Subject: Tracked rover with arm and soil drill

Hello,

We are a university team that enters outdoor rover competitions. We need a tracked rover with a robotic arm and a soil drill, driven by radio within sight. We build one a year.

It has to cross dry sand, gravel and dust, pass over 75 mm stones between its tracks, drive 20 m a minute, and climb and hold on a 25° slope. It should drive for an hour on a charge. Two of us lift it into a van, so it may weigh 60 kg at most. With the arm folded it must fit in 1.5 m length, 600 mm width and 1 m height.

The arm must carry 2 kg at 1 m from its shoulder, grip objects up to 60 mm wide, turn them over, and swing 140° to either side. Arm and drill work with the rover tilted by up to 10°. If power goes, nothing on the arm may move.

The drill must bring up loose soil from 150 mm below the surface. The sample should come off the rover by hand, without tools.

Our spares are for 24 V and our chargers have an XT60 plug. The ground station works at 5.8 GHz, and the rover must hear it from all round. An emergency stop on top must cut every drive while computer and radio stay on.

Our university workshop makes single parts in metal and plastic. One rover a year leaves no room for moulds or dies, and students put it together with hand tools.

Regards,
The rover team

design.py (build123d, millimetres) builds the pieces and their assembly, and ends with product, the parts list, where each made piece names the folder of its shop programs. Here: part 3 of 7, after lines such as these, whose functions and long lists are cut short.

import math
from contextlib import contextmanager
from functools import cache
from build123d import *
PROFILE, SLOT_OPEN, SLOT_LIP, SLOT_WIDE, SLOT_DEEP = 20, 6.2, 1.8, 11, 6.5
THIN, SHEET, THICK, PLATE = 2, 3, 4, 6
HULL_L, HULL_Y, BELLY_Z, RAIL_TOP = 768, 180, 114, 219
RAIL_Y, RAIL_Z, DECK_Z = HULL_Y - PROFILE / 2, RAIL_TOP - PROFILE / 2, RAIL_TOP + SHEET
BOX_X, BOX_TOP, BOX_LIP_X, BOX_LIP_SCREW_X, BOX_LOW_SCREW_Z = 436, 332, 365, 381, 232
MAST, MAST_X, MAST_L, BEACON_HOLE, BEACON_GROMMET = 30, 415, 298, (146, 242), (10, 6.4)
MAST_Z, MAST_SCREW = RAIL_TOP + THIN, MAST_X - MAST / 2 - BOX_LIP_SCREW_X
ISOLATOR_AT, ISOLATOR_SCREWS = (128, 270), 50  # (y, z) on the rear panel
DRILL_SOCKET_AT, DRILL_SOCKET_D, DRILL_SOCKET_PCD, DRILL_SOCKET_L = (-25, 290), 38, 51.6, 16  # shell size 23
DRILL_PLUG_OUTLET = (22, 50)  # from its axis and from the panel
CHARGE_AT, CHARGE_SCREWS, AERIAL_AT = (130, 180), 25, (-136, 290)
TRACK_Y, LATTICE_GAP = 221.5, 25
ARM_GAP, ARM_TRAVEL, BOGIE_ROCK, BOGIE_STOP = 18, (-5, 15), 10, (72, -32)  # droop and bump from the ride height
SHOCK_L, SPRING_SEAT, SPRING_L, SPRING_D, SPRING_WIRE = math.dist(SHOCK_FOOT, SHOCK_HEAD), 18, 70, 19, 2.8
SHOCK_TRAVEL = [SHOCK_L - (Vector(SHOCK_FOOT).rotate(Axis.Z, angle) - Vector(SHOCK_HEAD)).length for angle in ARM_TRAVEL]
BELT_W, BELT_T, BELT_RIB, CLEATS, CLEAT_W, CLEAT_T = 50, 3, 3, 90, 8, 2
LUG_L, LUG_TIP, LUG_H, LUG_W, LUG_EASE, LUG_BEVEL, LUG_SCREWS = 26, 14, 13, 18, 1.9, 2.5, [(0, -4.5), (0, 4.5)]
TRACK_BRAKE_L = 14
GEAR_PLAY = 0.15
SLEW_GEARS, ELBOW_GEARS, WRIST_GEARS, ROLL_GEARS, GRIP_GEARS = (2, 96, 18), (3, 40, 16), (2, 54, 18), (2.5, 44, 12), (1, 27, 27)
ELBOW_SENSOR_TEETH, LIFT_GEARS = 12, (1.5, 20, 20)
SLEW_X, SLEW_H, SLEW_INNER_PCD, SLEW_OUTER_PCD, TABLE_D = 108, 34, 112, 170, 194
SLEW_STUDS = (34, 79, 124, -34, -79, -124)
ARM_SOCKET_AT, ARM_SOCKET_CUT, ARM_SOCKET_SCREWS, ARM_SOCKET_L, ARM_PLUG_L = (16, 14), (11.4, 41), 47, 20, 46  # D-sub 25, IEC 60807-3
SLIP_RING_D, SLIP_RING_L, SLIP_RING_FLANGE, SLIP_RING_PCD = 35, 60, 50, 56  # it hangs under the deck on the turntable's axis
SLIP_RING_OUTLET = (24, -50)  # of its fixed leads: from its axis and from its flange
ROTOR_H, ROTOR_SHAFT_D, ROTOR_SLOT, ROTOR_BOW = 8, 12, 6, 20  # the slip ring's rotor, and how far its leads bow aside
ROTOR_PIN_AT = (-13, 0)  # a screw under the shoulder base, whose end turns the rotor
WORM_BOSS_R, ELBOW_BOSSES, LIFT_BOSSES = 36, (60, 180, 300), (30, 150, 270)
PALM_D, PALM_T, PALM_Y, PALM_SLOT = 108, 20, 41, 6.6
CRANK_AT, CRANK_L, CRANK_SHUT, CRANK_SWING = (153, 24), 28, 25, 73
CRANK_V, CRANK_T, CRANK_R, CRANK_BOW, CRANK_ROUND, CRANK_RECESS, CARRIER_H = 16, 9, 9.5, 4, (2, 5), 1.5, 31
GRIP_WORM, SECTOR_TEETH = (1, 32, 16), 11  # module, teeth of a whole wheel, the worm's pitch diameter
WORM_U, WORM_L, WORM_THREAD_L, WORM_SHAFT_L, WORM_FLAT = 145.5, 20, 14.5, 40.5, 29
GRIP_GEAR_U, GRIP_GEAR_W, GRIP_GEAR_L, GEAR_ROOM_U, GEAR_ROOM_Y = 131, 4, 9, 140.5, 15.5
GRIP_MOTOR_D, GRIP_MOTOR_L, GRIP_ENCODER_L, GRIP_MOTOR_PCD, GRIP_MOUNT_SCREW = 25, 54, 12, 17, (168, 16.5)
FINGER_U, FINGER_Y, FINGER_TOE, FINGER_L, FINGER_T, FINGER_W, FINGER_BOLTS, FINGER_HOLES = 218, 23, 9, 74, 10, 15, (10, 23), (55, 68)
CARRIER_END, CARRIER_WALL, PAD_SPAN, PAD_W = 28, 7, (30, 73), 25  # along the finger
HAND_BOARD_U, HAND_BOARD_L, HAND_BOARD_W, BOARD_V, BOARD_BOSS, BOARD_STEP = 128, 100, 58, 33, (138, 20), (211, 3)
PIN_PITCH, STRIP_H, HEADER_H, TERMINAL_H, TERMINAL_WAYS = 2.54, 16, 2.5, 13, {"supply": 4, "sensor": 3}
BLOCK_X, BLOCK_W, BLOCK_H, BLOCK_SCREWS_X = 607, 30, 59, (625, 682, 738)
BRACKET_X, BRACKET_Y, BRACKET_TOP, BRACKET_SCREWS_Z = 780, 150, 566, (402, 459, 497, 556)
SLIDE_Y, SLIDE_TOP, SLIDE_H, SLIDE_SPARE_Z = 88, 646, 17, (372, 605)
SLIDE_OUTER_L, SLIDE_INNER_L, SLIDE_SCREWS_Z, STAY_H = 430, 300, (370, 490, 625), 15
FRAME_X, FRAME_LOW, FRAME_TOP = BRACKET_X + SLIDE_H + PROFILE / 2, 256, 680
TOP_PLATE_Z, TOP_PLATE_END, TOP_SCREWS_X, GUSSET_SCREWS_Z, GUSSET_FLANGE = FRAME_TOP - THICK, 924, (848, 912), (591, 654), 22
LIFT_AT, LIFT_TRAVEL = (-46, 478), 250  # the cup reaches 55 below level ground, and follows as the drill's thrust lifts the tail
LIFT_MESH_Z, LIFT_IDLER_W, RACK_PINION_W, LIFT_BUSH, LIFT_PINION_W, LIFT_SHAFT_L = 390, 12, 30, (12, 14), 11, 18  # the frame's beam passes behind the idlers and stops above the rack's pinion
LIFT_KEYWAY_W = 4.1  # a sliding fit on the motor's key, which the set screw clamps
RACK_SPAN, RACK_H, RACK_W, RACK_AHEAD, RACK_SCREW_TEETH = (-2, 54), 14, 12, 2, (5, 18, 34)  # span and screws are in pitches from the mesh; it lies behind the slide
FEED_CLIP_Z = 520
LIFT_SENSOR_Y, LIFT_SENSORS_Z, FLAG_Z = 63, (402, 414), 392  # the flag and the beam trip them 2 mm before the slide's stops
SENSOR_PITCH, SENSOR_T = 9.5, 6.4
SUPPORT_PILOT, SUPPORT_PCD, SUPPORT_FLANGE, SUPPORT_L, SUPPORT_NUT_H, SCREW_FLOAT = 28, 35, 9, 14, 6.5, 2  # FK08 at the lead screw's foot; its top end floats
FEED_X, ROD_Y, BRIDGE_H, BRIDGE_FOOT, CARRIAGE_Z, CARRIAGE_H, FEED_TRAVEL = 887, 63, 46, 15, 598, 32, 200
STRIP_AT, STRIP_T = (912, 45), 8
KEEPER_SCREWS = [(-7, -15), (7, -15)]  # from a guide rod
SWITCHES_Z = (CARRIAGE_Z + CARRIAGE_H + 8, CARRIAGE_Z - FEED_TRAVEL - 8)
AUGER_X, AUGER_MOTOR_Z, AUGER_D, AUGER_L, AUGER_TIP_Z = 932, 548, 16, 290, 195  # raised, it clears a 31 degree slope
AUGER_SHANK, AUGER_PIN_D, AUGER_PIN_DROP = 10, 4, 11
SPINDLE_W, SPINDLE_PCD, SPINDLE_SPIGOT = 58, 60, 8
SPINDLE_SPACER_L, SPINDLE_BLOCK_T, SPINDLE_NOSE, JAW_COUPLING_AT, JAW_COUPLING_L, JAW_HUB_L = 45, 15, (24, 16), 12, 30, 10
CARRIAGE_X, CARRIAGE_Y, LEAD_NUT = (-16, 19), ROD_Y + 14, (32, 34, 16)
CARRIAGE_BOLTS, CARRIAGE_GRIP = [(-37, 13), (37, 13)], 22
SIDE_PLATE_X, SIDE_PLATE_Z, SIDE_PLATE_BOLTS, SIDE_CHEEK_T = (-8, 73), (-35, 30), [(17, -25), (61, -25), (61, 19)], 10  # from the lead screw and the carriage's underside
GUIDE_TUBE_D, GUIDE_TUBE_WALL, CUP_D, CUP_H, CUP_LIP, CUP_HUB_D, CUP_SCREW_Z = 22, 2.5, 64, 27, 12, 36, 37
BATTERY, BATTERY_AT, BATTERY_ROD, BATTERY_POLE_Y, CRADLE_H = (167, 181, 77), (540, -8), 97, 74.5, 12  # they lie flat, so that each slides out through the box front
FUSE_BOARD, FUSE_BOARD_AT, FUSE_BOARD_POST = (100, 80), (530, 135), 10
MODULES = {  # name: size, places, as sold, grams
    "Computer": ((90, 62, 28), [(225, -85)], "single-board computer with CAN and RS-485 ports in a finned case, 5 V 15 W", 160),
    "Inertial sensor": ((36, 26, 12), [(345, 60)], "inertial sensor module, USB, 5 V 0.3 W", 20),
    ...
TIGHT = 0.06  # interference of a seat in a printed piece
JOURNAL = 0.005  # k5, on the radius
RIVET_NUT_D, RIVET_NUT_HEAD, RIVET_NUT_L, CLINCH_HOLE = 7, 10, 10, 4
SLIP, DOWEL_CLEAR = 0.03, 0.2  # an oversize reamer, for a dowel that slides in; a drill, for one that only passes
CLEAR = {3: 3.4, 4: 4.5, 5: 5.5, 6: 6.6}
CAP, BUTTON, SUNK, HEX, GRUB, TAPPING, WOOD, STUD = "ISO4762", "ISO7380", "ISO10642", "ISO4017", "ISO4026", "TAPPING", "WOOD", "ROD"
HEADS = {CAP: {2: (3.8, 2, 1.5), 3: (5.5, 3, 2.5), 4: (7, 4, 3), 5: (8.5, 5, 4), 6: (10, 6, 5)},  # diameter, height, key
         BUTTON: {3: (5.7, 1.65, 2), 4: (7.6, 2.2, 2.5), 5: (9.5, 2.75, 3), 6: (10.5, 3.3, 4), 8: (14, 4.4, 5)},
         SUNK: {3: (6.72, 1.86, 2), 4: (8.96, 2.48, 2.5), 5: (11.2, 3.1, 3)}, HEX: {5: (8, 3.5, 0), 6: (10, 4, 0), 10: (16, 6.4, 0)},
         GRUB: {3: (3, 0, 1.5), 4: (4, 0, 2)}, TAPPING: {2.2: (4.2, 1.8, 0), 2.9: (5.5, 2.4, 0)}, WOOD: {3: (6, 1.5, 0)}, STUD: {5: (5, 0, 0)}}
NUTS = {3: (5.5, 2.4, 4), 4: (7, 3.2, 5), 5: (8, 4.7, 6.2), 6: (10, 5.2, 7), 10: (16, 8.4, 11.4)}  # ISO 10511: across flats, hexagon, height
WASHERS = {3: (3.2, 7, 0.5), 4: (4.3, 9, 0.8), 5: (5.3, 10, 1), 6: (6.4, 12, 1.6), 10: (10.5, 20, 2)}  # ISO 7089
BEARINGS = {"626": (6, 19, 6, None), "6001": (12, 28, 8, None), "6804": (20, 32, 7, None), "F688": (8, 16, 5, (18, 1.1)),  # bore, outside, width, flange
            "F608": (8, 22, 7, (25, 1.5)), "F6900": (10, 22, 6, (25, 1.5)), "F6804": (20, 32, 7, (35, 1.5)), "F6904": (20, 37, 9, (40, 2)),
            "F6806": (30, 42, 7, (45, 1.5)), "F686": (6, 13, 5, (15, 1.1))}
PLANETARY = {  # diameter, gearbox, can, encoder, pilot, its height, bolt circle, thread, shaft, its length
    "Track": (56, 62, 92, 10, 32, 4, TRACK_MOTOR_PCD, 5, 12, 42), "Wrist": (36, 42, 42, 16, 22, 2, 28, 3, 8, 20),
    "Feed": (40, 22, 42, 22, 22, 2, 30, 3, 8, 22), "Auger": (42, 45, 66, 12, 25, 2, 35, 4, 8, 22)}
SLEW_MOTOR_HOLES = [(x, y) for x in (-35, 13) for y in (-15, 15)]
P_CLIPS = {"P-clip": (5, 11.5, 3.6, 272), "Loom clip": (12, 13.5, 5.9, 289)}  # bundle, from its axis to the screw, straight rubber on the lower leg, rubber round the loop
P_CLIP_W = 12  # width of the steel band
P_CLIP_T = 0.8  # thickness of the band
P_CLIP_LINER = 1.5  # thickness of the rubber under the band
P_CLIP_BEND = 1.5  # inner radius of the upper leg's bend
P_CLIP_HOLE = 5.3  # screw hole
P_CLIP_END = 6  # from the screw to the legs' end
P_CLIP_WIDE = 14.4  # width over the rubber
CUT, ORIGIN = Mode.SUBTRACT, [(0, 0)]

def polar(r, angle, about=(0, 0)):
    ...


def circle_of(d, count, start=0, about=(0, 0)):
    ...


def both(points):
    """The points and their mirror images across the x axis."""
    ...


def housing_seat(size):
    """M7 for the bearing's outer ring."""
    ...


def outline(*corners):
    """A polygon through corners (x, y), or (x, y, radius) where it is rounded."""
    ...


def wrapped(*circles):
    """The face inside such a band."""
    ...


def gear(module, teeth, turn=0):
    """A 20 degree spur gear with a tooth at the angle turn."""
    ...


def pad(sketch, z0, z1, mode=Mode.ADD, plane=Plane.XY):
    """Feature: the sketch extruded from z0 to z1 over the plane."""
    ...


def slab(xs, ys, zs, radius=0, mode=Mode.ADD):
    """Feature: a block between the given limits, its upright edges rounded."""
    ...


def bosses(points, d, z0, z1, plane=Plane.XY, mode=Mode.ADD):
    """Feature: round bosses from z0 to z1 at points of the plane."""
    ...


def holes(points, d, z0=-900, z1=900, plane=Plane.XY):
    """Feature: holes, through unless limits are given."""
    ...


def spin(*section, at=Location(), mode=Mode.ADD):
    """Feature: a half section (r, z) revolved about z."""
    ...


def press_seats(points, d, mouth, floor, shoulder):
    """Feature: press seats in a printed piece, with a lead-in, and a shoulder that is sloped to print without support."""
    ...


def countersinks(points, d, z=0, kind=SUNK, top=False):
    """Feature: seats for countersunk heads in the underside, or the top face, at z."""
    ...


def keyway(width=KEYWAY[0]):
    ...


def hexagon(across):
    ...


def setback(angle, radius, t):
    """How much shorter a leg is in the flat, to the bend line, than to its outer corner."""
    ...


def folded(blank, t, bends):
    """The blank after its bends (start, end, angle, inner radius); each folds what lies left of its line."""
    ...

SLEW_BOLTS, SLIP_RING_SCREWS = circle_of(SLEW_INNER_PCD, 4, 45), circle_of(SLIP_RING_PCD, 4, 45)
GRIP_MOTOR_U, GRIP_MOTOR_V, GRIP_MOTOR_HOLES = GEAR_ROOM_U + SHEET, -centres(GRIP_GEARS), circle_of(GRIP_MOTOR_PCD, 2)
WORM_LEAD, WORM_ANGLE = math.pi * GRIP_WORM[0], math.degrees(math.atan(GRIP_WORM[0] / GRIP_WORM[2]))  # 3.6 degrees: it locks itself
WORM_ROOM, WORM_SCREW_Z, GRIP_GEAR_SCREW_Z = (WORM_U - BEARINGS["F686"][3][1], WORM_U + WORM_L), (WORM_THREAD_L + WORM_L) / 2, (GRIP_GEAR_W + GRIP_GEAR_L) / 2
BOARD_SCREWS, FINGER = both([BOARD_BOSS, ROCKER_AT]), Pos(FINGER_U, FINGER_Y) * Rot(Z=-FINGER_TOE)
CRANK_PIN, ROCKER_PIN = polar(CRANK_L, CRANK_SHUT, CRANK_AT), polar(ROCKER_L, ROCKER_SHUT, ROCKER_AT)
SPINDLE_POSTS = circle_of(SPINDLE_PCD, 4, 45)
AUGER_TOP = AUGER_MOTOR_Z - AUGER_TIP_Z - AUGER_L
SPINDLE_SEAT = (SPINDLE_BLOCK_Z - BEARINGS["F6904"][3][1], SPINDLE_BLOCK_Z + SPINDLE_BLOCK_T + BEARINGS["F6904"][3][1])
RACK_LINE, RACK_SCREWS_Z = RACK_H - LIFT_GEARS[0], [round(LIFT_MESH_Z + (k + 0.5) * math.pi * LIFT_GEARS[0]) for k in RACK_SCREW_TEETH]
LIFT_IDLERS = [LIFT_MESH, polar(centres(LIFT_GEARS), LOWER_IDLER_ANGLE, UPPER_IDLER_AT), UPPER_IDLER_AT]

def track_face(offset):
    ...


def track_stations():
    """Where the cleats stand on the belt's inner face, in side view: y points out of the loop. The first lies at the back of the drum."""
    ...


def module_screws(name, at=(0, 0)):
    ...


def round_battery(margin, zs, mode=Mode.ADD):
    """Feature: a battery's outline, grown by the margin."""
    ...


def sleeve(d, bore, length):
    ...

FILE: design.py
def make_finger_carrier():
    """In the finger's frame: x along it from its root, y = 0 on its inner face."""
    crank, rocker = (tuple((FINGER.inverse() * Pos(*p)).position)[:2] for p in (CRANK_PIN, ROCKER_PIN))
    half, slot, front = CARRIER_H / 2, PALM_SLOT / 2, crank[0] - 10
    with BuildPart() as carrier:
        with BuildSketch():
            add(outline(polar(7, 230, crank), (rocker[0] - 9, rocker[1] - 1, 6), (rocker[0] - 3, rocker[1] - 8, 5), (rocker[0] + 5, rocker[1] - 6, 5), (5, -CARRIER_WALL),
                        (CARRIER_END, -CARRIER_WALL, 2), (CARRIER_END, 3, 3), (0, FINGER_T - 1, 40), polar(7.5, 80, crank)))
            with Locations(crank):
                Circle(8.5)
        extrude(amount=half, both=True)
        pad(outline((front, -half), (0, -half), (CARRIER_END, 1.5 - half, 3), (CARRIER_END, half - 1.5, 3), (0, half), (front, half)), -50, 50, Mode.INTERSECT, Plane.XZ)
        slab((-0.2, CARRIER_END), (0, 40), (-FINGER_W / 2 - 0.1, FINGER_W / 2 + 0.1), mode=CUT)
        pad(wrapped((*rocker, 5.5), (*polar(20, 195, rocker), 5.5), (*polar(20, 265, rocker), 5.5)), -slot, slot, CUT)  # the rocker's slot
        holes([crank], 7.2)
        holes([rocker], 5)
        holes([(u, 0) for u in FINGER_BOLTS], CLEAR[4], plane=Plane.XZ)
    return carrier.part


def make_finger():
    with BuildPart() as finger:
        slab((0, FINGER_L), (-FINGER_W / 2, FINGER_W / 2), (0, FINGER_T))
        holes([(u, 0) for u in FINGER_BOLTS + FINGER_HOLES], CLEAR[4])
    return finger.part


def blank_finger_pad():
    """A wedge in the finger's frame: the two gripping faces lie parallel when the hand is shut."""
    (root, tip), toe = PAD_SPAN, math.radians(FINGER_TOE)
    face = lambda u: (u, u * math.tan(toe) - (FINGER_Y - 0.2) / math.cos(toe), 2)
    with BuildPart() as rubber:
        pad(outline((root, 0), face(root + 10), face(tip - 1), (tip, 0)), 0, PAD_W)
    return rubber.part


def make_finger_pad():
    """It flares from the finger's width."""
    flare = (PAD_W - FINGER_W) / 2
    with BuildPart() as rubber:
        add(blank_finger_pad())
        for z, way in ((0, 1), (PAD_W, -1)):
            pad(outline((0, z), (0, z + way * flare), (-flare, z)), *PAD_SPAN, CUT, Plane.YZ)
    return rubber.part


def make_rocker_post():
    with BuildPart() as post:
        spin((0, -PALM_T / 2), (2, -PALM_T / 2), (2.53, 0.5 - PALM_T / 2), (2.53, BOARD_V), (0, BOARD_V))
        holes(ORIGIN, 3, BOARD_V - 6, BOARD_V)
    return post.part


def make_crank_sleeve():
    return sleeve(6.96, 4.2, 2 * CRANK_V)


def make_grip_motor_mount():
    """Its foot lies under the palm, with a tongue in the worm's window."""
    top, (u, y) = -PALM_T / 2, GRIP_MOUNT_SCREW
    edge = [(GEAR_ROOM_U, 14), (u - 6, 14), (u - 3, y + 4, 2), (u + 4, y + 4, 3), (u + 4, 10), (WORM_ROOM[1] - 0.3, 10)]
    with BuildPart() as mount:
        pad(outline(*edge, *[(c[0], -c[1], *c[2:]) for c in edge[::-1]]), top - SHEET, top)
        pad(outline((-14, top), (-14, GRIP_MOTOR_V - 14, 12), (14, GRIP_MOTOR_V - 14, 12), (14, top)), GEAR_ROOM_U, GRIP_MOTOR_U, plane=Plane.YZ)
        slab((WORM_U + WORM_THREAD_L + 0.7, WORM_ROOM[1] - 0.3), (-9.8, 9.8), (top, top + 2))
        holes(both([GRIP_MOUNT_SCREW]), 3.2)
        holes([(0, GRIP_MOTOR_V)], 7.2, plane=Plane.YZ)
        holes([(y, GRIP_MOTOR_V) for y, _ in GRIP_MOTOR_HOLES], CLEAR[3], plane=Plane.YZ)
    return mount.part


def make_grip_pinion():
    with BuildPart() as wheel:
        pad(gear(*GRIP_GEARS[:2]), 0, GRIP_GEAR_W)
        bosses(ORIGIN, 10.5, 0, GRIP_GEAR_L)
        holes(ORIGIN, 4)
        holes([(0, GRIP_GEAR_SCREW_Z)], 3, 0, 10, Plane.YZ)
    return wheel.part


def make_worm_shaft():  # the flats take the set screws of pinion and worm
    step, end = GRIP_GEAR_L, WORM_SHAFT_L
    with BuildPart() as shaft:
        spin((0, 0), (1.68, 0), (1.98, 0.3), (1.98, step), (2.68, step), (2.98, step + 0.3), (2.98, end), (0, end))
        holes(ORIGIN, 3, end - 7, end)
        slab((1.5, 4), (-4, 4), (0, step - 0.5), mode=CUT)
        slab((2.5, 4), (-4, 4), (WORM_FLAT, end), mode=CUT)
    return shaft.part


def make_hand_board():
    with BuildPart() as board:
        slab((HAND_BOARD_U, HAND_BOARD_U + HAND_BOARD_L), (-HAND_BOARD_W / 2, HAND_BOARD_W / 2), (0, 1.6))
        slab((BOARD_STEP[0], HAND_BOARD_U + HAND_BOARD_L), (BOARD_STEP[1], HAND_BOARD_W / 2), (0, 1.6), mode=CUT)
        holes(BOARD_SCREWS, 3.2)
    return board.part


# ================================================================ Drill
def make_drill_block():
    with BuildPart() as block:
        slab((BLOCK_X, HULL_L), (HULL_Y - BLOCK_W, HULL_Y), (0, BLOCK_H), 1.5)
        holes([(x, RAIL_Y) for x in BLOCK_SCREWS_X], CLEAR[5])
    return block.part


def blank_drill_bracket():
    """x runs across the rover toward its left and y up: a cross plate with two gussets, each with a foot."""
    radius, foot_z, top, depth = 5, BOX_TOP + BLOCK_H, BRACKET_TOP, BRACKET_X - BLOCK_X - 3
    loss = setback(90, radius, THICK)
    line, foot_line = BRACKET_Y - loss, foot_z + loss
    ahead = lambda d: line - loss + d
    outboard = lambda y: foot_line + loss - (y - BRACKET_Y + THICK)
    lobe = [(40, 430, 20), (40, LIFT_MESH_Z - 12, 10), (62, LIFT_MESH_Z - 12, 10), (80, 392, 10)]  # it carries the rack's pinion
    half = [(40, 430, 20), (54, 392, 8), (130, 392, 8), (132, 410, 1), (ahead(20), 410, 2), (ahead(20), outboard(HULL_Y), 5), (ahead(depth), outboard(HULL_Y), 8), (ahead(depth), 414, 6), (ahead(20), top, 10), (56, top, 6), (56, top - 56, 49)]
    shaft = (-LIFT_AT[0], LIFT_AT[1])
    with BuildPart() as blank:
        with BuildSketch():
            add(outline(*lobe, *half[2:], *[(-x, y, r) for x, y, r in half[::-1]]))
            for s in (1, -1):
                add(outline((s * ahead(32), 420, 3), (s * ahead(134), 420, 3), (s * ahead(32), 524, 3)), mode=CUT)
        extrude(amount=THICK)
        for s in (1, -1):
            holes([(s * SLIDE_Y, z) for z in BRACKET_SCREWS_Z], CLEAR[4])
            holes([(s * ahead(BRACKET_X - x), outboard(RAIL_Y)) for x in BLOCK_SCREWS_X], CLEAR[5])
        holes([shaft], 34)
        holes([(shaft[0] + y, shaft[1] + x) for x, y in [polar(WORM_BOSS_R, a) for a in LIFT_BOSSES]], CLEAR[6])
        for (x, y), d in zip(LIFT_IDLERS, (8.1, 6.1, 6.1)):
            holes([(shaft[0] + y, shaft[1] + x)], d)
        holes([p for z in LIFT_SENSORS_Z for p in circle_of(SENSOR_PITCH, 2, 0, (-LIFT_SENSOR_Y, z))], 2)
    return blank.part, THICK, [((line, top), (line, 410), 90, radius), ((-line, 410), (-line, top), 90, radius),
                               ((ahead(depth), foot_line), (ahead(20), foot_line), -90, radius), ((-ahead(20), foot_line), (-ahead(depth), foot_line), -90, radius)]


def make_drill_bracket():
    return folded(*blank_drill_bracket())


def square_tube(length):
    """Feature: 20 x 20 x 3 tube along z."""
    half = PROFILE / 2
    slab((-half, half), (-half, half), (0, length))
    slab((SHEET - half, half - SHEET), (SHEET - half, half - SHEET), (0, length), mode=CUT)


def rivet_nut_holes(heights, plane):
    """Feature: holes across the tube, countersunk in both walls for a rivet nut's head."""
    half, r, head = PROFILE / 2, RIVET_NUT_D / 2, RIVET_NUT_HEAD / 2
    for z in heights:
        spin((0, -half), (head, -half), (r, head - r - half), (r, half + r - head), (head, half), (0, half), at=plane.location * Pos(0, z), mode=CUT)


def make_drill_upright():
    with BuildPart() as upright:
        square_tube(FRAME_TOP - FRAME_LOW)
        holes([(0, z - FRAME_LOW) for z in SLIDE_SCREWS_Z], CLEAR[5], plane=Plane.YZ)
        holes([(-RACK_AHEAD, z - FRAME_LOW) for z in RACK_SCREWS_Z], CLEAR[5], plane=Plane.XZ)
        rivet_nut_holes([z - FRAME_LOW for z in (FLAG_Z, FEED_CLIP_Z, *GUSSET_SCREWS_Z)], Plane.XZ)
    return upright.part


def make_drill_beam():
    with BuildPart() as beam:
        square_tube(2 * SLIDE_Y - PROFILE)
    return beam.part


def blank_drill_gusset(side):
    """A strip on the upright, an open triangle, and a flange that is folded in under the top plate."""
    front, rear, low, radius = FRAME_X - 8, FRAME_X + PROFILE / 2, GUSSET_SCREWS_Z[0] - 12, 3
    line = TOP_PLATE_Z - setback(90, radius, SHEET)
    edge, neck = line + GUSSET_FLANGE - setback(90, radius, SHEET), TOP_PLATE_Z - 12
    with BuildPart() as blank:
        with BuildSketch():
            add(outline((front, neck + 5, 7), (front, low, 5), (rear + 19, low, 5), (TOP_PLATE_END, neck - 2, 4), (TOP_PLATE_END, edge, 3), (rear + 14, edge, 3), (rear + 14, neck, 1.9), (rear + 10, neck, 1.9), (rear + 10, neck + 5, 3)))
            add(outline((rear + 16, neck - 3, 2), (rear + 16, low + 7, 2), (TOP_PLATE_END - 11, neck - 3, 2)), mode=CUT)
        extrude(amount=SHEET)
        holes([(FRAME_X, z) for z in GUSSET_SCREWS_Z] + [(x, edge - GUSSET_FLANGE + PROFILE / 2 + SHEET) for x in TOP_SCREWS_X], CLEAR[5])
    return blank.part, SHEET, [((rear + 14, line), (TOP_PLATE_END, line), -90 * side, radius)]


def make_drill_gusset_left():
    return folded(*blank_drill_gusset(1))


def make_drill_gusset_right():
    return folded(*blank_drill_gusset(-1))


def make_drill_top_plate():
    half = SLIDE_Y + PROFILE / 2 + SHEET
    with BuildPart() as plate:
        slab((FRAME_X + PROFILE / 2 + 1, TOP_PLATE_END), (-half, half), (0, THICK), 4)
        holes(both([(x, SLIDE_Y) for x in TOP_SCREWS_X] + [(FEED_X, ROD_Y)]), CLEAR[5])
        holes([STRIP_AT], CLEAR[4])
        holes([(FEED_X, 0)], housing_seat("F688"))
        slab((FRAME_X + 25, FEED_X - 26), (-60, 60), (0, THICK), 8, CUT)  # the conduit's way
    return plate.part


def make_drill_foot_plate():
    front, half = FRAME_X - PROFILE / 2, SLIDE_Y + PROFILE / 2
    with BuildPart() as plate:
        pad(outline((front, -half, 4), (FEED_X, -half + 15, 20), (AUGER_X + 22, -20, 6), (AUGER_X + 22, 20, 6), (FEED_X, half - 15, 20), (front, half, 4)), 0, PLATE)
        slab((FRAME_X + 14, FEED_X - 22), (-62, 62), (0, PLATE), 8, CUT)
        holes(both([(FRAME_X, SLIDE_Y), (FEED_X, ROD_Y)]), CLEAR[5])
        holes([STRIP_AT], CLEAR[4])
        holes([(FEED_X, 0)], SUPPORT_PILOT + SLIP)
        holes(circle_of(SUPPORT_PCD, 4, 45, (FEED_X, 0)), 3)
        holes([(AUGER_X, 0)], GUIDE_TUBE_D + 0.2)
    return plate.part


def make_switch_strip():
    """x runs across the rover and y up."""
    with BuildPart() as strip:
        slab((-12.5, 12.5), (FRAME_LOW, TOP_PLATE_Z), (0, STRIP_T))
        holes([(0, z) for z in range(FRAME_LOW + 24, CARRIAGE_Z, 25)], 8.5)
        holes([p for z in SWITCHES_Z for p in circle_of(SENSOR_PITCH, 2, 0, (0, z))], 2)
        for z in (FRAME_LOW + 12, TOP_PLATE_Z):
            holes([(0, STRIP_T / 2)], 4, -z, 12 - z, Plane.XZ)
    return strip.part


def make_lift_rack():
    """x runs up from the mesh, y from the upright's face toward the teeth, and z forward. 500 N gives 71 MPa in a tooth"""
    m, slope = LIFT_GEARS[0], math.tan(math.radians(20))
    pitch, root = math.pi * m, RACK_LINE - 1.25 * m
    flank = [(pitch / 4 - GEAR_PLAY / 2 - rise * slope, RACK_LINE + rise) for rise in (m, -1.25 * m)]
    teeth = [((k + 0.5) * pitch + x, y) for k in range(*RACK_SPAN) for x, y in [(-x, y) for x, y in flank[::-1]] + flank]
    low, high = (k * pitch for k in RACK_SPAN)
    with BuildPart() as rack:
        pad(outline((low, 0), (low, root), *teeth, (high, root), (high, 0)), -RACK_W / 2, RACK_W / 2)
        holes([(z - LIFT_MESH_Z, 0) for z in RACK_SCREWS_Z], 5, -6.5, 0, Plane.XZ)
    return rack.part


def make_lift_pinion():  # DIN 6885 keyway
    with BuildPart() as wheel:
        pad(gear(*LIFT_GEARS[:2]), 0, LIFT_PINION_W)
        bosses(ORIGIN, 23, LIFT_PINION_W, LIFT_SHAFT_L - 0.5)
        holes(ORIGIN, 12)
        keyway(LIFT_KEYWAY_W)
        holes([(0, LIFT_PINION_W + 3.5)], 3, 0, 20, Plane.YZ)
    return wheel.part


def lift_gear(width):  # 500 N gives 107 MPa in a tooth
    with BuildPart() as wheel:
        pad(gear(*LIFT_GEARS[:2]), 0, width)
        holes(ORIGIN, LIFT_BUSH[1])
    return wheel.part


def make_lift_idler():
    return lift_gear(LIFT_IDLER_W)


def make_rack_pinion():
    return lift_gear(RACK_PINION_W)


def gear_stud(width, thread):
    r, length = LIFT_BUSH[0] / 2 - 0.02, width + 0.2
    with BuildPart() as stud:
        spin((thread / 2, 0), (r - 0.3, 0), (r, 0.3), (r, length), (10, length), (10, length + 1.5), (thread / 2, length + 1.5))
        holes(circle_of(15.5, 2), 2)  # for a pin spanner
    return stud.part


def make_lift_stud():
    return gear_stud(LIFT_IDLER_W, 6)


def make_pinion_stud():
    return gear_stud(RACK_PINION_W, 8)


def make_slide_stay():
    """It ties the slides' lower ends to the box's posts; z = 0 lies on the rear panel"""
    with BuildPart() as stay:
        slab((-HULL_Y, HULL_Y), (-STAY_H / 2, STAY_H / 2), (0, BRACKET_X - HULL_L))
        holes(circle_of(2 * RAIL_Y, 2), CLEAR[5])
        holes(circle_of(2 * SLIDE_Y, 2), CLEAR[4])
        countersinks(circle_of(2 * SLIDE_Y, 2), 4)
    return stay.part


def make_sensor_riser():
    with BuildPart() as riser:
        slab((-10, 10), (LIFT_SENSORS_Z[0] - 7, LIFT_SENSORS_Z[1] + 4), (0, PLATE), 1)
        holes([p for z in LIFT_SENSORS_Z for p in circle_of(SENSOR_PITCH, 2, 0, (0, z))], 2.4)
    return riser.part


def make_lift_flag():  # 20 x 20 x 3 angle
    with BuildPart() as flag:
        pad(outline((0, 0), (PROFILE, 0), (PROFILE, SHEET), (SHEET, SHEET), (SHEET, PROFILE), (0, PROFILE)), -10, 10)
        holes([(PROFILE / 2, 0)], CLEAR[5], plane=Plane.XZ)
    return flag.part


def make_motor_bridge():
    """y runs across the rover."""
    size, _, _, _, pilot, _, pcd, thread, _, _ = PLANETARY["Feed"]
    outer, inner = [(ROD_Y + 12, 0), (ROD_Y + 12, BRIDGE_FOOT, 2), (52, BRIDGE_FOOT, 6), (44, BRIDGE_H, 18)], [(42, 0), (35, BRIDGE_H - PLATE, 14)]
    mirrored = lambda corners: [(-c[0], *c[1:]) for c in corners]
    with BuildPart() as bridge:
        pad(outline(*outer, *mirrored(outer[::-1]), *mirrored(inner), *inner[::-1]), -size / 2, size / 2, plane=Plane.YZ)
        holes(ORIGIN, pilot + 0.2)
        holes(circle_of(pcd, 4, 45), CLEAR[thread])
        holes(both([(0, ROD_Y)]), CLEAR[5])
    return bridge.part


def make_drill_carriage():
    """The spindle motor hangs from its nose on four posts, and stands free in the nose's bore."""
    reach, (front, rear), (nut_l, nut_w, nut_h) = AUGER_X - FEED_X, CARRIAGE_X, LEAD_NUT
    with BuildPart() as carriage:
        slab(CARRIAGE_X, (-CARRIAGE_Y, CARRIAGE_Y), (0, CARRIAGE_H), 3)
        slab((0, reach + SPINDLE_W / 2), (-SPINDLE_W / 2, SPINDLE_W / 2), (0, CARRIAGE_H), 7)
        for y in (-CARRIAGE_Y, CARRIAGE_Y - SIDE_CHEEK_T):
            slab((11, SIDE_PLATE_X[1] - 4), (y, y + SIDE_CHEEK_T), (SIDE_PLATE_Z[0] + 2, CARRIAGE_H))
        holes([(reach, 0)], PLANETARY["Auger"][0] + 2)
        holes([(reach + x, y) for x, y in SPINDLE_POSTS], SPINDLE_SPIGOT)
        for y in (-CARRIAGE_Y, CARRIAGE_Y - SIDE_CHEEK_T):
            holes(SIDE_PLATE_BOLTS, CLEAR[5], y, y + SIDE_CHEEK_T, Plane.XZ)
        holes(CARRIAGE_BOLTS, CLEAR[5], front, rear, Plane.YZ)
        holes(CARRIAGE_BOLTS, 10, front, front + 6, Plane.YZ)
        for bolt in CARRIAGE_BOLTS:
            pad(Pos(*bolt) * Rot(Z=30) * hexagon(NUTS[5][0] + 0.3), front + 6 + CARRIAGE_GRIP, rear, CUT, Plane.YZ)
        press_seats(both([(0, ROD_Y)]), 19, CARRIAGE_H, CARRIAGE_H / 2, 2.5)
        holes(both([(0, ROD_Y)]), 19 - TIGHT, SHEET, CARRIAGE_H)
        slab((front, nut_l / 2 + 0.2), (-nut_w / 2 - 0.2, nut_w / 2 + 0.2), (CARRIAGE_H - nut_h, CARRIAGE_H), mode=CUT)
        holes(ORIGIN, 14.2)
        holes(circle_of(22, 4, 45), 2.3, CARRIAGE_H - nut_h - 12, CARRIAGE_H)
        holes(both([(x, ROD_Y + y) for x, y in KEEPER_SCREWS]), 2.3, CARRIAGE_H - 12, CARRIAGE_H)
    return carriage.part


def make_carriage_side_plate():
    with BuildPart() as plate:
        slab(SIDE_PLATE_X, SIDE_PLATE_Z, (0, SHEET), 6)
        slab((SIDE_PLATE_X[0] + 18, SIDE_PLATE_X[1] - 24), (SIDE_PLATE_Z[0] + 20, SIDE_PLATE_Z[1] - 14), (0, SHEET), 4, CUT)
        holes(SIDE_PLATE_BOLTS, CLEAR[5])
    return plate.part


def make_spindle_plate():
    pilot, _, pcd, thread = PLANETARY["Auger"][4:8]
    with BuildPart() as plate:
        slab((-SPINDLE_W / 2, SPINDLE_W / 2), (-SPINDLE_W / 2, SPINDLE_W / 2), (0, THICK), 7)
        holes(ORIGIN, pilot + 0.2)
        holes(circle_of(pcd, 4, 45), CLEAR[thread])
        holes(SPINDLE_POSTS, CLEAR[5])
    return plate.part


def make_spindle_post():  # its shoulder takes the thrust and its spigot the torque
    shoulder, r = CARRIAGE_Z - AUGER_MOTOR_Z, SPINDLE_SPIGOT / 2 - 0.03
    top = shoulder + CARRIAGE_H - 0.3
    with BuildPart() as post:
        spin((0, 0), (5.6, 0), (6, 0.4), (6, shoulder), (r, shoulder), (r, top - 0.4), (r - 0.4, top), (0, top))
        holes(ORIGIN, 5, 0, 18)
        holes(ORIGIN, 5, top - 14, top)
    return post.part


def make_spindle_spacer():
    return sleeve(10, CLEAR[5], SPINDLE_SPACER_L)


def make_spindle_block():  # a flanged bearing from each side takes the auger's thrust and pull
    with BuildPart() as block:
        slab((-SPINDLE_W / 2, SPINDLE_W / 2), (-SPINDLE_W / 2, SPINDLE_W / 2), (0, SPINDLE_BLOCK_T), 7)
        holes(ORIGIN, housing_seat("F6904"))
        holes(SPINDLE_POSTS, CLEAR[5])
    return block.part

def make_spindle():
    """z runs down from the motor's face. DIN 471 groove"""
    (top, shoulder), r, stub = SPINDLE_SEAT, 10 + JOURNAL, JAW_COUPLING_AT + JAW_COUPLING_L - JAW_HUB_L
    nose, end, groove = SPINDLE_NOSE[0] / 2, shoulder + SPINDLE_NOSE[1], top - 1.4
    with BuildPart() as shaft:
        spin((0, stub), (3.5, stub), (4, stub + 0.5), (4, groove - 3), (9.5, groove - 3), (r, groove - 2.5), (r, groove), (9.5, groove), (9.5, groove + 1.3), (r, groove + 1.3),
             (r, shoulder), (nose, shoulder), (nose, end - 0.5), (nose - 0.5, end), (0, end))
        holes(ORIGIN, AUGER_SHANK + 0.1, AUGER_TOP, end)
        holes([(0, AUGER_TOP + AUGER_PIN_DROP)], AUGER_PIN_D, plane=Plane.YZ)
    return shaft.part


def make_bush_keeper():
    with BuildPart() as keeper:
        slab((-12, 12), (-20, 12), (0, THIN), 3)
        holes(ORIGIN, 12)
        holes(KEEPER_SCREWS, 3.2)
    return keeper.part


def make_sample_cup():
    """The lift sets it on the ground, and the soil that the auger drives up spills over the low lip. Its thumb screw frees it downward"""
    bore, r, hub, top = AUGER_D / 2 + 0.6, CUP_D / 2, CUP_HUB_D / 2, CUP_SCREW_Z + 8
    socket = GUIDE_TUBE_D / 2 + 0.15
    with BuildPart() as cup:
        spin((bore, 0), (r, 0), (r, CUP_H), (r - THIN, CUP_H), (r - THIN, SHEET), (bore + THIN, SHEET), (bore + THIN, CUP_LIP), (bore, CUP_LIP))
        spin((bore, CUP_H - SHEET), (hub - SHEET, CUP_H - SHEET), (hub, CUP_H), (hub, top), (socket + 1, top), (socket, top - 1), (socket, CUP_H), (bore, CUP_H))
        for turn in (60, 180, 300):
            pad(Rot(Z=turn) * outline((bore + 0.5, -2), (r - 1, -2), (r - 1, 2), (bore + 0.5, 2)), SHEET, CUP_H)
        holes([(0, CUP_SCREW_Z)], 5, 0, hub, Plane.YZ)
    return cup.part


def make_guide_tube():
    with BuildPart() as tube:
        bosses(ORIGIN, GUIDE_TUBE_D, 0, FRAME_LOW + PLATE - AUGER_TIP_Z - CUP_H)
        holes(ORIGIN, GUIDE_TUBE_D - 2 * GUIDE_TUBE_WALL)
    return tube.part


# ================================================================ Bought parts
def make_screw(kind, d, length):
    head, height, key = HEADS[kind][d]
    with BuildPart() as screw:
        tip = [(0, -length), (0.1 * d, -length), (d / 2, 0.8 * d - length)] if kind in (TAPPING, WOOD) else [(0, -length), (d / 2, -length)]
        crown = {CAP: [(d / 2, 0), (head / 2, 0), (head / 2, height), (0, height)], SUNK: [(d / 2, -height), (head / 2, 0), (0, 0)],
                 BUTTON: [(d / 2, 0), (head / 2, 0), (head / 2, 0.25 * height), (0.25 * head, height), (0, height)],
                 TAPPING: [(d / 2, 0), (head / 2, 0), (head / 2, 0.55 * height), (0.33 * head, height), (0, height)]}
        spin(*tip, *crown.get(SUNK if kind == WOOD else kind, [(d / 2, 0), (0, 0)]))
        if kind == HEX:
            pad(hexagon(head), 0, height)
        if key:
            top = height if kind in (CAP, BUTTON) else 0
            pad(hexagon(key), top - 0.6 * key, top, CUT)
    return screw.part


def make_nut(d):
    across, body, height = NUTS[d]
    with BuildPart() as nut:
        pad(hexagon(across), 0, body)
        bosses(ORIGIN, 0.9 * across, body, height)
        holes(ORIGIN, d)
    return nut.part


def ring(bore, d, height):
    with BuildPart() as part:
        bosses(ORIGIN, d, 0, height)
        holes(ORIGIN, bore)
    return part.part


def make_washer(d):
    return ring(*WASHERS[d])


def race(size):
    return BEARINGS[size][0] + 0.32 * (BEARINGS[size][1] - BEARINGS[size][0])


def ball_row(size, play, mode):
    """Feature: the row of balls as one bead. It is drawn only where it alone keeps the inner ring in place"""
    r, middle, half = race(size) / 2, BEARINGS[size][2] / 2, 1 + play
    spin((r - 0.2, middle - half), (r + half, middle - half), (r + half, middle + half), (r - 0.2, middle + half), mode=mode)


def make_inner_ring(size, floating=False):
    with BuildPart() as inner:
        add(ring(BEARINGS[size][0], race(size), BEARINGS[size][2]))
        if floating:
            ball_row(size, 0, Mode.ADD)
    return inner.part


def make_outer_ring(size, floating=False):
    """A flange, where there is one, lies at the top."""
    _, d, width, flange = BEARINGS[size]
    with BuildPart() as outer:
        bosses(ORIGIN, d, 0, width)
        if flange:
            bosses(ORIGIN, flange[0], width - flange[1], width)
        holes(ORIGIN, race(size) + 0.1)
        if floating:
            ball_row(size, 0.05, CUT)
    return outer.part


def make_slot_nut():
    """The profile's face lies on z = 0 and its slot runs along x."""
    half = [(2.9, -0.8), (2.9, -SLOT_LIP), (5, -SLOT_LIP), (5, -3.4), (3.2, -5.2)]
    with BuildPart() as nut:
        pad(outline(*half, *[(-y, z) for y, z in half[::-1]]), -5, 5, plane=Plane.YZ)
        holes(ORIGIN, 5)
    return nut.part


def make_rivet_nut():  # its folded neck is left off
    r, head = RIVET_NUT_D / 2, RIVET_NUT_HEAD / 2
    with BuildPart() as nut:
        spin((2.5, -RIVET_NUT_L), (r, -RIVET_NUT_L), (r, r - head), (head, 0), (2.8, 0), (2.8, -4.5), (2.5, -4.5))
    return nut.part


def make_clinch_stud():  # its head lies flush in the sheet
    with BuildPart() as stud:
        bosses(ORIGIN, CLINCH_HOLE, 0, 12)
        chamfer(stud.edges().sort_by(Axis.Z)[-1], 0.48)
    return stud.part


def make_knurled_nut():  # DIN 466 M4
    with BuildPart() as nut:
        spin((2, 0), (4, 0), (4, 5.2), (8, 5.2), (8, 9.2), (2, 9.2))
    return nut.part


def make_battery_nut():  # DIN 466 M5
    with BuildPart() as nut:
        spin((2.5, 0), (5, 0), (5, 6.5), (10, 6.5), (10, 11.5), (2.5, 11.5))
    return nut.part


def make_thumb_screw():  # DIN 464 M4 x 8
    with BuildPart() as screw:
        spin((0, -8), (1.6, -8), (2, -7.6), (2, 0), (4, 0), (4, 6), (8, 6), (8, 9.5), (0, 9.5))
        holes(circle_of(16.2, 30), 0.8)
    return screw.part


def make_slotted_screw():  # ISO 1207 M4 x 10
    with BuildPart() as screw:
        spin((0, -10), (2, -10), (2, 0), (3.5, 0), (3.5, 2.6, 0.5), (0, 2.6))
        slab((-4, 4), (-0.6, 0.6), (1.5, 2.6), mode=CUT)
    return screw.part


def make_dowel(d, length):
    with BuildPart() as dowel:
        bosses(ORIGIN, d, 0, length)
        chamfer(dowel.edges().filter_by(GeomType.CIRCLE), d / 10)
    return dowel.part


def make_spring_pin(d, length):  # ISO 8752, as fitted
    r = d / 2
    with BuildPart() as pin:
        spin((0.6 * r, 0), (0.8 * r, 0), (r, 0.2 * d), (r, length - 0.2 * d), (0.8 * r, length), (0.6 * r, length))
        slab((-0.06 * d, 0.06 * d), (0, d), (0, length), mode=CUT)
    return pin.part


def make_p_clip_band(name):
    d, screw = P_CLIPS[name][:2]
    end = screw + P_CLIP_END
    r, b = d / 2 + P_CLIP_LINER + P_CLIP_T / 2, P_CLIP_BEND + P_CLIP_T / 2  # to the middle of the band: the loop, the upper leg's bend
    zl, zu = r + P_CLIP_T / 2, 1.5 * P_CLIP_T + 0.2
    fall = math.asin((zl - zu - b) / (r + b))
    xb = (r + b) * math.cos(fall)
    deg = math.degrees(fall)
    with BuildPart() as band:
        with BuildLine(Plane.XZ) as path:
            Line((end, P_CLIP_T / 2), (0, P_CLIP_T / 2))
            CenterArc((0, zl), r, -90, -270 - deg)
            CenterArc((xb, zu + b), b, 180 - deg, 90 + deg)
            Line((xb, zu), (end, zu))
        with BuildSketch(Plane(origin=(end, 0, P_CLIP_T / 2), x_dir=(0, 1, 0), z_dir=(-1, 0, 0))):
            Rectangle(P_CLIP_W, P_CLIP_T)
        sweep(path=path.line)
        with Locations((screw, 0)):
            Cylinder(P_CLIP_HOLE / 2, 10, mode=Mode.SUBTRACT)
        fillet(band.edges().filter_by(Axis.Z).group_by(Axis.X)[-1], 0.4 * P_CLIP_W)  # the legs' rounded ends
    return band.part


def make_p_clip_liner(name):
    d, _, run, arc = P_CLIPS[name]
    r = d / 2 + P_CLIP_LINER  # the band's inside
    zl = r + P_CLIP_T
    with BuildPart() as liner:
        with BuildSketch(Plane.YZ) as channel:  # a channel that grips the band's edges
            with Locations((0, (P_CLIP_T + P_CLIP_LINER - 0.8) / 2)):
                Rectangle(P_CLIP_WIDE, P_CLIP_T + P_CLIP_LINER + 0.8)
            with Locations((0, P_CLIP_T / 2)):
                Rectangle(P_CLIP_W + 0.1, P_CLIP_T + 0.1, mode=Mode.SUBTRACT)
            with Locations((0, -0.5)):
                Rectangle(P_CLIP_W - 4, 1.2, mode=Mode.SUBTRACT)
        extrude(amount=run)
        revolve(channel.sketch, axis=Axis((0, 0, zl), (0, 1, 0)), revolution_arc=arc)
        split(bisect_by=Plane.XY)  # the screw presses the lips flat on the face below
    return liner.part


def make_lead_bush():  # the actuator's lead slides through it
    with BuildPart() as bush:
        spin((4, 0.8, 0.7), (6.2, 0.8), (6.2, 0), (5.1, 0), (5.1, -SHEET), (5.55, -SHEET), (4.9, -SHEET - 4), (4, -SHEET - 4, 0.5))
        for turn in (0, 90):
            pad(Rot(Z=turn) * outline((-7, -0.5), (7, -0.5), (7, 0.5), (-7, 0.5)), -SHEET - 4, 0, CUT)
    return bush.part


def make_circlip():  # DIN 471 20 x 1.2
    with BuildPart() as clip:
        add(ring(19, 23.6, 1.2))
        slab((0, 15), (-1.8, 1.8), (0, 2), mode=CUT)
    return clip.part


def make_grommet(panel, hole, bore):
    inner, neck, rim = bore / 2, hole / 2, hole - bore / 2
    with BuildPart() as grommet:
        spin((inner, 2), (rim, 2), (rim, 0), (neck, 0), (neck, -panel), (rim, -panel), (rim, -panel - 2), (inner, -panel - 2))
    return grommet.part


def make_corner_bracket():
    with BuildPart() as bracket:
        pad(outline((0, 0), (35, 0), (35, SHEET), (SHEET, 35), (0, 35)), -14, 14, plane=Plane.XZ)
        slab((SHEET, 40), (-11, 11), (SHEET, 40), mode=CUT)
        holes([(MAST_SCREW, 0)], CLEAR[5])
        holes([(0, MAST_SCREW)], CLEAR[5], plane=Plane.YZ)
    return bracket.part


def make_beacon_base():
    with BuildPart() as base:
        spin((0, -14), (4, -14), (4, 20), (33, 20), (35, 22), (35, 30), (0, 30))
        slab((-MAST / 2, MAST / 2), (-MAST / 2, MAST / 2), (0, 20), 2)
    return base.part


def make_beacon_lens():
    with BuildPart() as lens:
        spin((0, 30), (35, 30), (35, 38), (34.2, 38.5), (33, 60, 4), (18, 63, 40), (0, 63))
        holes(circle_of(70.6, 48), 2, 30, 33)  # grip ribs
    return lens.part


def make_stop_body():
    with BuildPart() as body:
        spin((0, -20), (11, -20), (11, 0), (15, 0), (15, 10), (5, 10), (5, -6), (0, -6))
    return body.part


def make_stop_head():
    with BuildPart() as head:
        spin((0, -2), (4.95, -2), (4.95, 14), (20, 14), (20, 24, 4), (0, 27))
        holes(circle_of(40.6, 36), 1.6, 14, 24)  # knurl
    return head.part


def make_stop_contacts():
    with BuildPart() as block:
        slab((-19, 19), (-12, 12), (-47, -20), 2)
    return block.part


def make_isolator():
    with BuildPart() as switch:
        slab((-22, 22), (-32, 32), (-34, 0), 6)
        bosses(ORIGIN, 29, 0, 12)
        slab((-4, 4), (-14, 14), (12, 24), 2)
        holes(circle_of(ISOLATOR_SCREWS, 2, 90), 4, -10, 0)
    return switch.part


def make_charge_socket():
    with BuildPart() as socket:
        slab((-17, 17), (-8, 8), (-THICK, 0), 4)
        slab((-8, 8), (-4.2, 4.2), (-14, THIN), 1)
        holes(circle_of(7.2, 2), 3.5, -6, THIN)
        holes(circle_of(CHARGE_SCREWS, 2), 3)
    return socket.part


def make_drill_socket():
    with BuildPart() as socket:
        slab((-22, 22), (-22, 22), (-SHEET, 0), 3)
        bosses(ORIGIN, DRILL_SOCKET_D, -DRILL_SOCKET_L, 16)
        holes(circle_of(DRILL_SOCKET_PCD, 4, 45), CLEAR[3])
    return socket.part


def make_drill_plug():  # its leads leave sideways, clear of the carriage
    bore, (reach, height) = DRILL_SOCKET_D / 2 + 0.05, DRILL_PLUG_OUTLET
    with BuildPart() as plug:
        spin((0, 16), (bore, 16), (bore, 6), (22, 6), (22, 26), (17, 26), (17, height + 13, 2), (0, height + 13))
        bosses([(0, height)], 20, 0, reach, Plane.YZ)
        holes(circle_of(46, 12), 4, 6, 26)
    return plug.part


def make_slip_ring():
    """The flange's face lies on z = 0, under its pilot; the fixed leads leave toward +x"""
    (reach, height), half = SLIP_RING_OUTLET, SLIP_RING_FLANGE / 2
    with BuildPart() as housing:
        bosses(ORIGIN, SLIP_RING_D, -SLIP_RING_L, THIN)
        chamfer(housing.edges().filter_by(GeomType.CIRCLE), 0.5)
        slab((-half, half), (-half, half), (-SHEET, 0), 5)
        bosses([(0, height)], 16, 0, reach, Plane.YZ)
        holes(ORIGIN, ROTOR_SHAFT_D + 0.06, -10, THIN)
        holes(SLIP_RING_SCREWS, CLEAR[3])
    return housing.part


def make_slip_ring_rotor():
    """Its slotted disc passes the deck's hole, and takes the driving screw with play, so that its bearings carry no side load"""
    with BuildPart() as rotor:
        bosses(ORIGIN, ROTOR_SHAFT_D, -10, ROTOR_H)
        bosses(ORIGIN, SLIP_RING_D - 2, ROTOR_H - 1.5, ROTOR_H)
        pad(wrapped((ROTOR_PIN_AT[0] + 1, 0, ROTOR_SLOT / 2), (-SLIP_RING_D, 0, ROTOR_SLOT / 2)), 0, ROTOR_H, CUT)
    return rotor.part


def make_arm_socket():  # its boot grips the slip ring's leads
    with BuildPart() as socket:
        slab((-6.25, 6.25), (-26.5, 26.5), (0, 1), 1)
        slab((-4, 4), (-19, 19), (0, 7), 2.5)
        slab(*[(0.3 - size / 2, size / 2 - 0.3) for size in ARM_SOCKET_CUT], (-ARM_SOCKET_L, 0), 3)
        holes(circle_of(ARM_SOCKET_SCREWS, 2, 90), 3.1)
    return socket.part


def make_arm_plug():
    with BuildPart() as plug:
        pad(outline((-27, 3), (27, 3), (27, 18, 3), (11, ARM_PLUG_L - 6, 3), (-11, ARM_PLUG_L - 6, 3), (-27, 18, 3)), -7.5, 7.5, plane=Plane.YZ)
        bosses(ORIGIN, 14, 20, ARM_PLUG_L)
        slab((-4.05, 4.05), (-19.05, 19.05), (0, 7), 2.5, CUT)
    return plug.part


def make_aerial():  # it covers the sector behind the drill
    with BuildPart() as aerial:
        spin((0, -10), (5, -10), (5, 0), (18, 0), (18, 10, 5), (0, 10))
    return aerial.part


def make_mast_aerial():
    with BuildPart() as aerial:
        spin((0, -10), (5, -10), (5, 0), (8, 0), (8, 6), (5, 10), (4.5, 48, 3), (0, 48))
    return aerial.part


def make_battery():  # its poles face the box front
    length, _, height = BATTERY
    with BuildPart() as battery:
        round_battery(0, (0, height))
        bosses(circle_of(2 * BATTERY_POLE_Y, 2, 0, (0, height / 2)), 12, -length / 2 - 4, 0, Plane.YZ)
    return battery.part


def make_module(name):  # a case with a row of terminals along each side of its top
    length, width, height = MODULES[name][0]
    with BuildPart() as module:
        slab((-length / 2, length / 2), (-width / 2, width / 2), (0, height - 5), 2)
        for y in (-width / 2 + 1, width / 2 - 9):
            slab((4 - length / 2, length / 2 - 4), (y, y + 8), (0, height))
        for y in range(14, int(width) - 13, 6):
            slab((4 - length / 2, length / 2 - 4), (y - width / 2 - 1, y - width / 2 + 1), (0, height))
        holes(module_screws(name), 3, 0, 6)
    return module.part


def make_standoff():
    with BuildPart() as post:
        pad(hexagon(5.5), 0, FUSE_BOARD_POST)
        holes(ORIGIN, 3)
    return post.part


def make_track_belt():  # its punched holes grip the screws
    top = BELT_T + BELT_RIB
    with BuildPart() as belt:
        with BuildSketch():
            add(track_face(BELT_T))
            with Locations(*track_stations()):
                add(outline((-CLEAT_W / 2 - 1.5, BELT_T - 1), (CLEAT_W / 2 + 1.5, BELT_T - 1), (CLEAT_W / 2, top), (-CLEAT_W / 2, top)))
            add(track_face(0), mode=CUT)
        extrude(amount=BELT_W / 2, both=True)
        add([station * Rot(X=-90) * Pos(x, y, -1) * Solid.make_cylinder(1.35, top + 2) for station in track_stations()[::2] for x, y in LUG_SCREWS], mode=CUT)
    return belt.part


def make_shock_body():
    """z is measured from the lower eye."""
    collar = SPRING_SEAT + SPRING_L
    with BuildPart() as body:
        spin((2.05, 44), (6.5, 44), (6.5, collar), (10, collar), (10, collar + 4), (8, collar + 4), (8, SHOCK_L - 9), (3, SHOCK_L - 4), (0, SHOCK_L - 4), (0, collar), (5, collar), (5, 48), (2.05, 48))
        bosses([(0, SHOCK_L)], 10, 0.2 - LATTICE_GAP / 2, LATTICE_GAP / 2 - 0.2, Plane.XZ)
        holes([(0, SHOCK_L)], 6, plane=Plane.XZ)
    return body.part


def make_shock_rod():
    piston, bump = 48 - SHOCK_TRAVEL[0], 44 - SHOCK_TRAVEL[1]
    with BuildPart() as rod:
        spin((0, 9), (2, 9), (2, SPRING_SEAT), (4.5, SPRING_SEAT), (4.5, bump), (2, bump), (2, piston), (4.95, piston), (4.95, piston + 6), (0, piston + 6))
    return rod.part


def make_shock_eye():
    with BuildPart() as eye:
        spin((0, 3), (3.8, 3), (4.5, SPRING_SEAT - 4), (10, SPRING_SEAT - 2), (10, SPRING_SEAT), (2, SPRING_SEAT), (2, 7), (0, 7))
        bosses(ORIGIN, 10, 0.2 - ARM_GAP / 2, ARM_GAP / 2 - 0.2, Plane.XZ)
        holes(ORIGIN, 6, plane=Plane.XZ)
    return eye.part


def make_slewing_inner():
    with BuildPart() as inner:
        spin((50, 0), (75, 0), (75, 12), (70, 12), (70, 26), (75, 26), (75, SLEW_H - 2), (50, SLEW_H - 2))
        holes(SLEW_BOLTS, CLEAR[5])
        holes(SLEW_BOLTS, 10, 25, SLEW_H)
    return inner.part


def make_slewing_outer():
    with BuildPart() as outer:
        pad(gear(*SLEW_GEARS[:2]), PLATE, SLEW_H)
        spin((0, 0), (75.1, 0), (75.1, 12.05), (70.1, 12.05), (70.1, 25.95), (75.1, 25.95), (75.1, SLEW_H), (0, SLEW_H), mode=CUT)
        holes([polar(SLEW_OUTER_PCD / 2, a) for a in SLEW_STUDS], 5, SLEW_H - 14, SLEW_H)
    return outer.part


def make_gearbox(name):
    d, length, _, _, pilot, pilot_h, pcd, thread, shaft, _ = PLANETARY[name]
    with BuildPart() as box:
        spin((0, -length), (d / 2, -length), (d / 2, 0), (pilot / 2, 0), (pilot / 2, pilot_h), (shaft / 2 + 0.03, pilot_h), (shaft / 2 + 0.03, -10), (0, -10))
        holes(circle_of(pcd, 4, 45), thread, -10, 0)
    return box.part


def make_motor_can(name):
    d, front, length = PLANETARY[name][:3]
    with BuildPart() as can:
        bosses(ORIGIN, d, -front - length, -front)
        chamfer(can.edges().filter_by(GeomType.CIRCLE), 0.8)
    return can.part


def make_encoder(name):
    d, gearbox, can, length = PLANETARY[name][:4]
    with BuildPart() as cap:
        spin((0, -gearbox - can - length), (d / 2 - 0.5, -gearbox - can - length, 2), (d / 2 - 0.5, -gearbox - can), (0, -gearbox - can))
    return cap.part


def make_feed_encoder():
    end = -sum(PLANETARY["Feed"][1:4])
    with BuildPart() as cap:
        add(make_encoder("Feed"))
        bosses(ORIGIN, 3, end - 8, end)
        bosses(circle_of(28, 2, 50), 5.5, end - 2, end)
    return cap.part


def make_track_brake():
    d, gearbox, can = PLANETARY["Track"][:3]
    with BuildPart() as brake:
        bosses(ORIGIN, d, -gearbox - can - TRACK_BRAKE_L, -gearbox - can)
        chamfer(brake.edges().filter_by(GeomType.CIRCLE), 0.5)
    return brake.part


def make_motor_shaft(d, length, start):
    """From start on it has a flat toward +x; a 12 mm shaft has a DIN 6885 key there."""
    with BuildPart() as shaft:
        bosses(ORIGIN, d - 0.02, -10, length)
        if d == 12:
            slab((4, 7.5), (-1.98, 1.98), (start, length - 2))
        else:
            slab((d / 2 - (1 if d > 6 else 0.5), d), (-d, d), (start, length), mode=CUT)
    return shaft.part


def small_worm_motor(length, width, height, end, can, can_l, bush, shaft, screws, thread):
    with BuildPart() as motor:
        slab((end - length, end), (-width / 2, width / 2), (-height, 0), 3)
        bosses([(0, -height / 2)], can, end - length - can_l, end - length, Plane.YZ)
        bosses(ORIGIN, bush, 0, 0.8)
        holes(ORIGIN, shaft + 0.06, -10, 1)
        holes(screws, thread, -6, 0)
    return motor.part


def make_slew_motor():
    return small_worm_motor(58, 40, 33, 18, 31.5, 52, 13, 8, SLEW_MOTOR_HOLES, 4)


def make_grip_motor():
    r = GRIP_MOTOR_D / 2
    with BuildPart() as motor:
        spin((0, -GRIP_MOTOR_L), (r - 0.3, -GRIP_MOTOR_L), (r - 0.3, -23), (r, -23), (r, 0), (3.5, 0), (3.5, 2.5), (2.03, 2.5), (2.03, -10), (0, -10))
        holes(GRIP_MOTOR_HOLES, 3, -6, 0)
    return motor.part


def make_grip_worm():  # right-hand, one start
    module, _, d = GRIP_WORM
    flank = [(d / 2 + rise, WORM_LEAD / 4 + GEAR_PLAY / 4 + rise * math.tan(math.radians(20))) for rise in (-1.25 * module, 1.2 * module)]
    groove = Solid.sweep(Plane.XZ * outline(*flank, *[(r, -z) for r, z in flank[::-1]]), Edge.make_helix(WORM_LEAD, WORM_LEAD, d / 2), is_frenet=True)
    with BuildPart() as worm:
        spin((3, 0), (4, 0), (4, 0.5), (d / 2 + module, 0.5), (d / 2 + module, WORM_THREAD_L), (6.5, WORM_THREAD_L), (6.5, WORM_L - 0.5), (4.5, WORM_L - 0.5), (4.5, WORM_L), (3, WORM_L), at=Rot(Z=100))
        for k in range(-3, 3):
            add(Pos(0, 0, CRANK_AT[0] - WORM_U + k * WORM_LEAD) * Rot(Z=-90) * groove, mode=CUT)
        holes([(0, WORM_SCREW_Z)], 3, 0, 10, Plane.YZ)
    return worm.part


def pin_row(count, x=0):
    return [(x, (k - (count - 1) / 2) * PIN_PITCH) for k in range(count)]


def make_socket_strip(count):  # its solder tails are left out
    with BuildPart() as strip:
        slab((-PIN_PITCH / 2, PIN_PITCH / 2), (-count * PIN_PITCH / 2, count * PIN_PITCH / 2), (0, STRIP_H))
        holes(pin_row(count), 0.8, STRIP_H - 6.5, STRIP_H)
    return strip.part
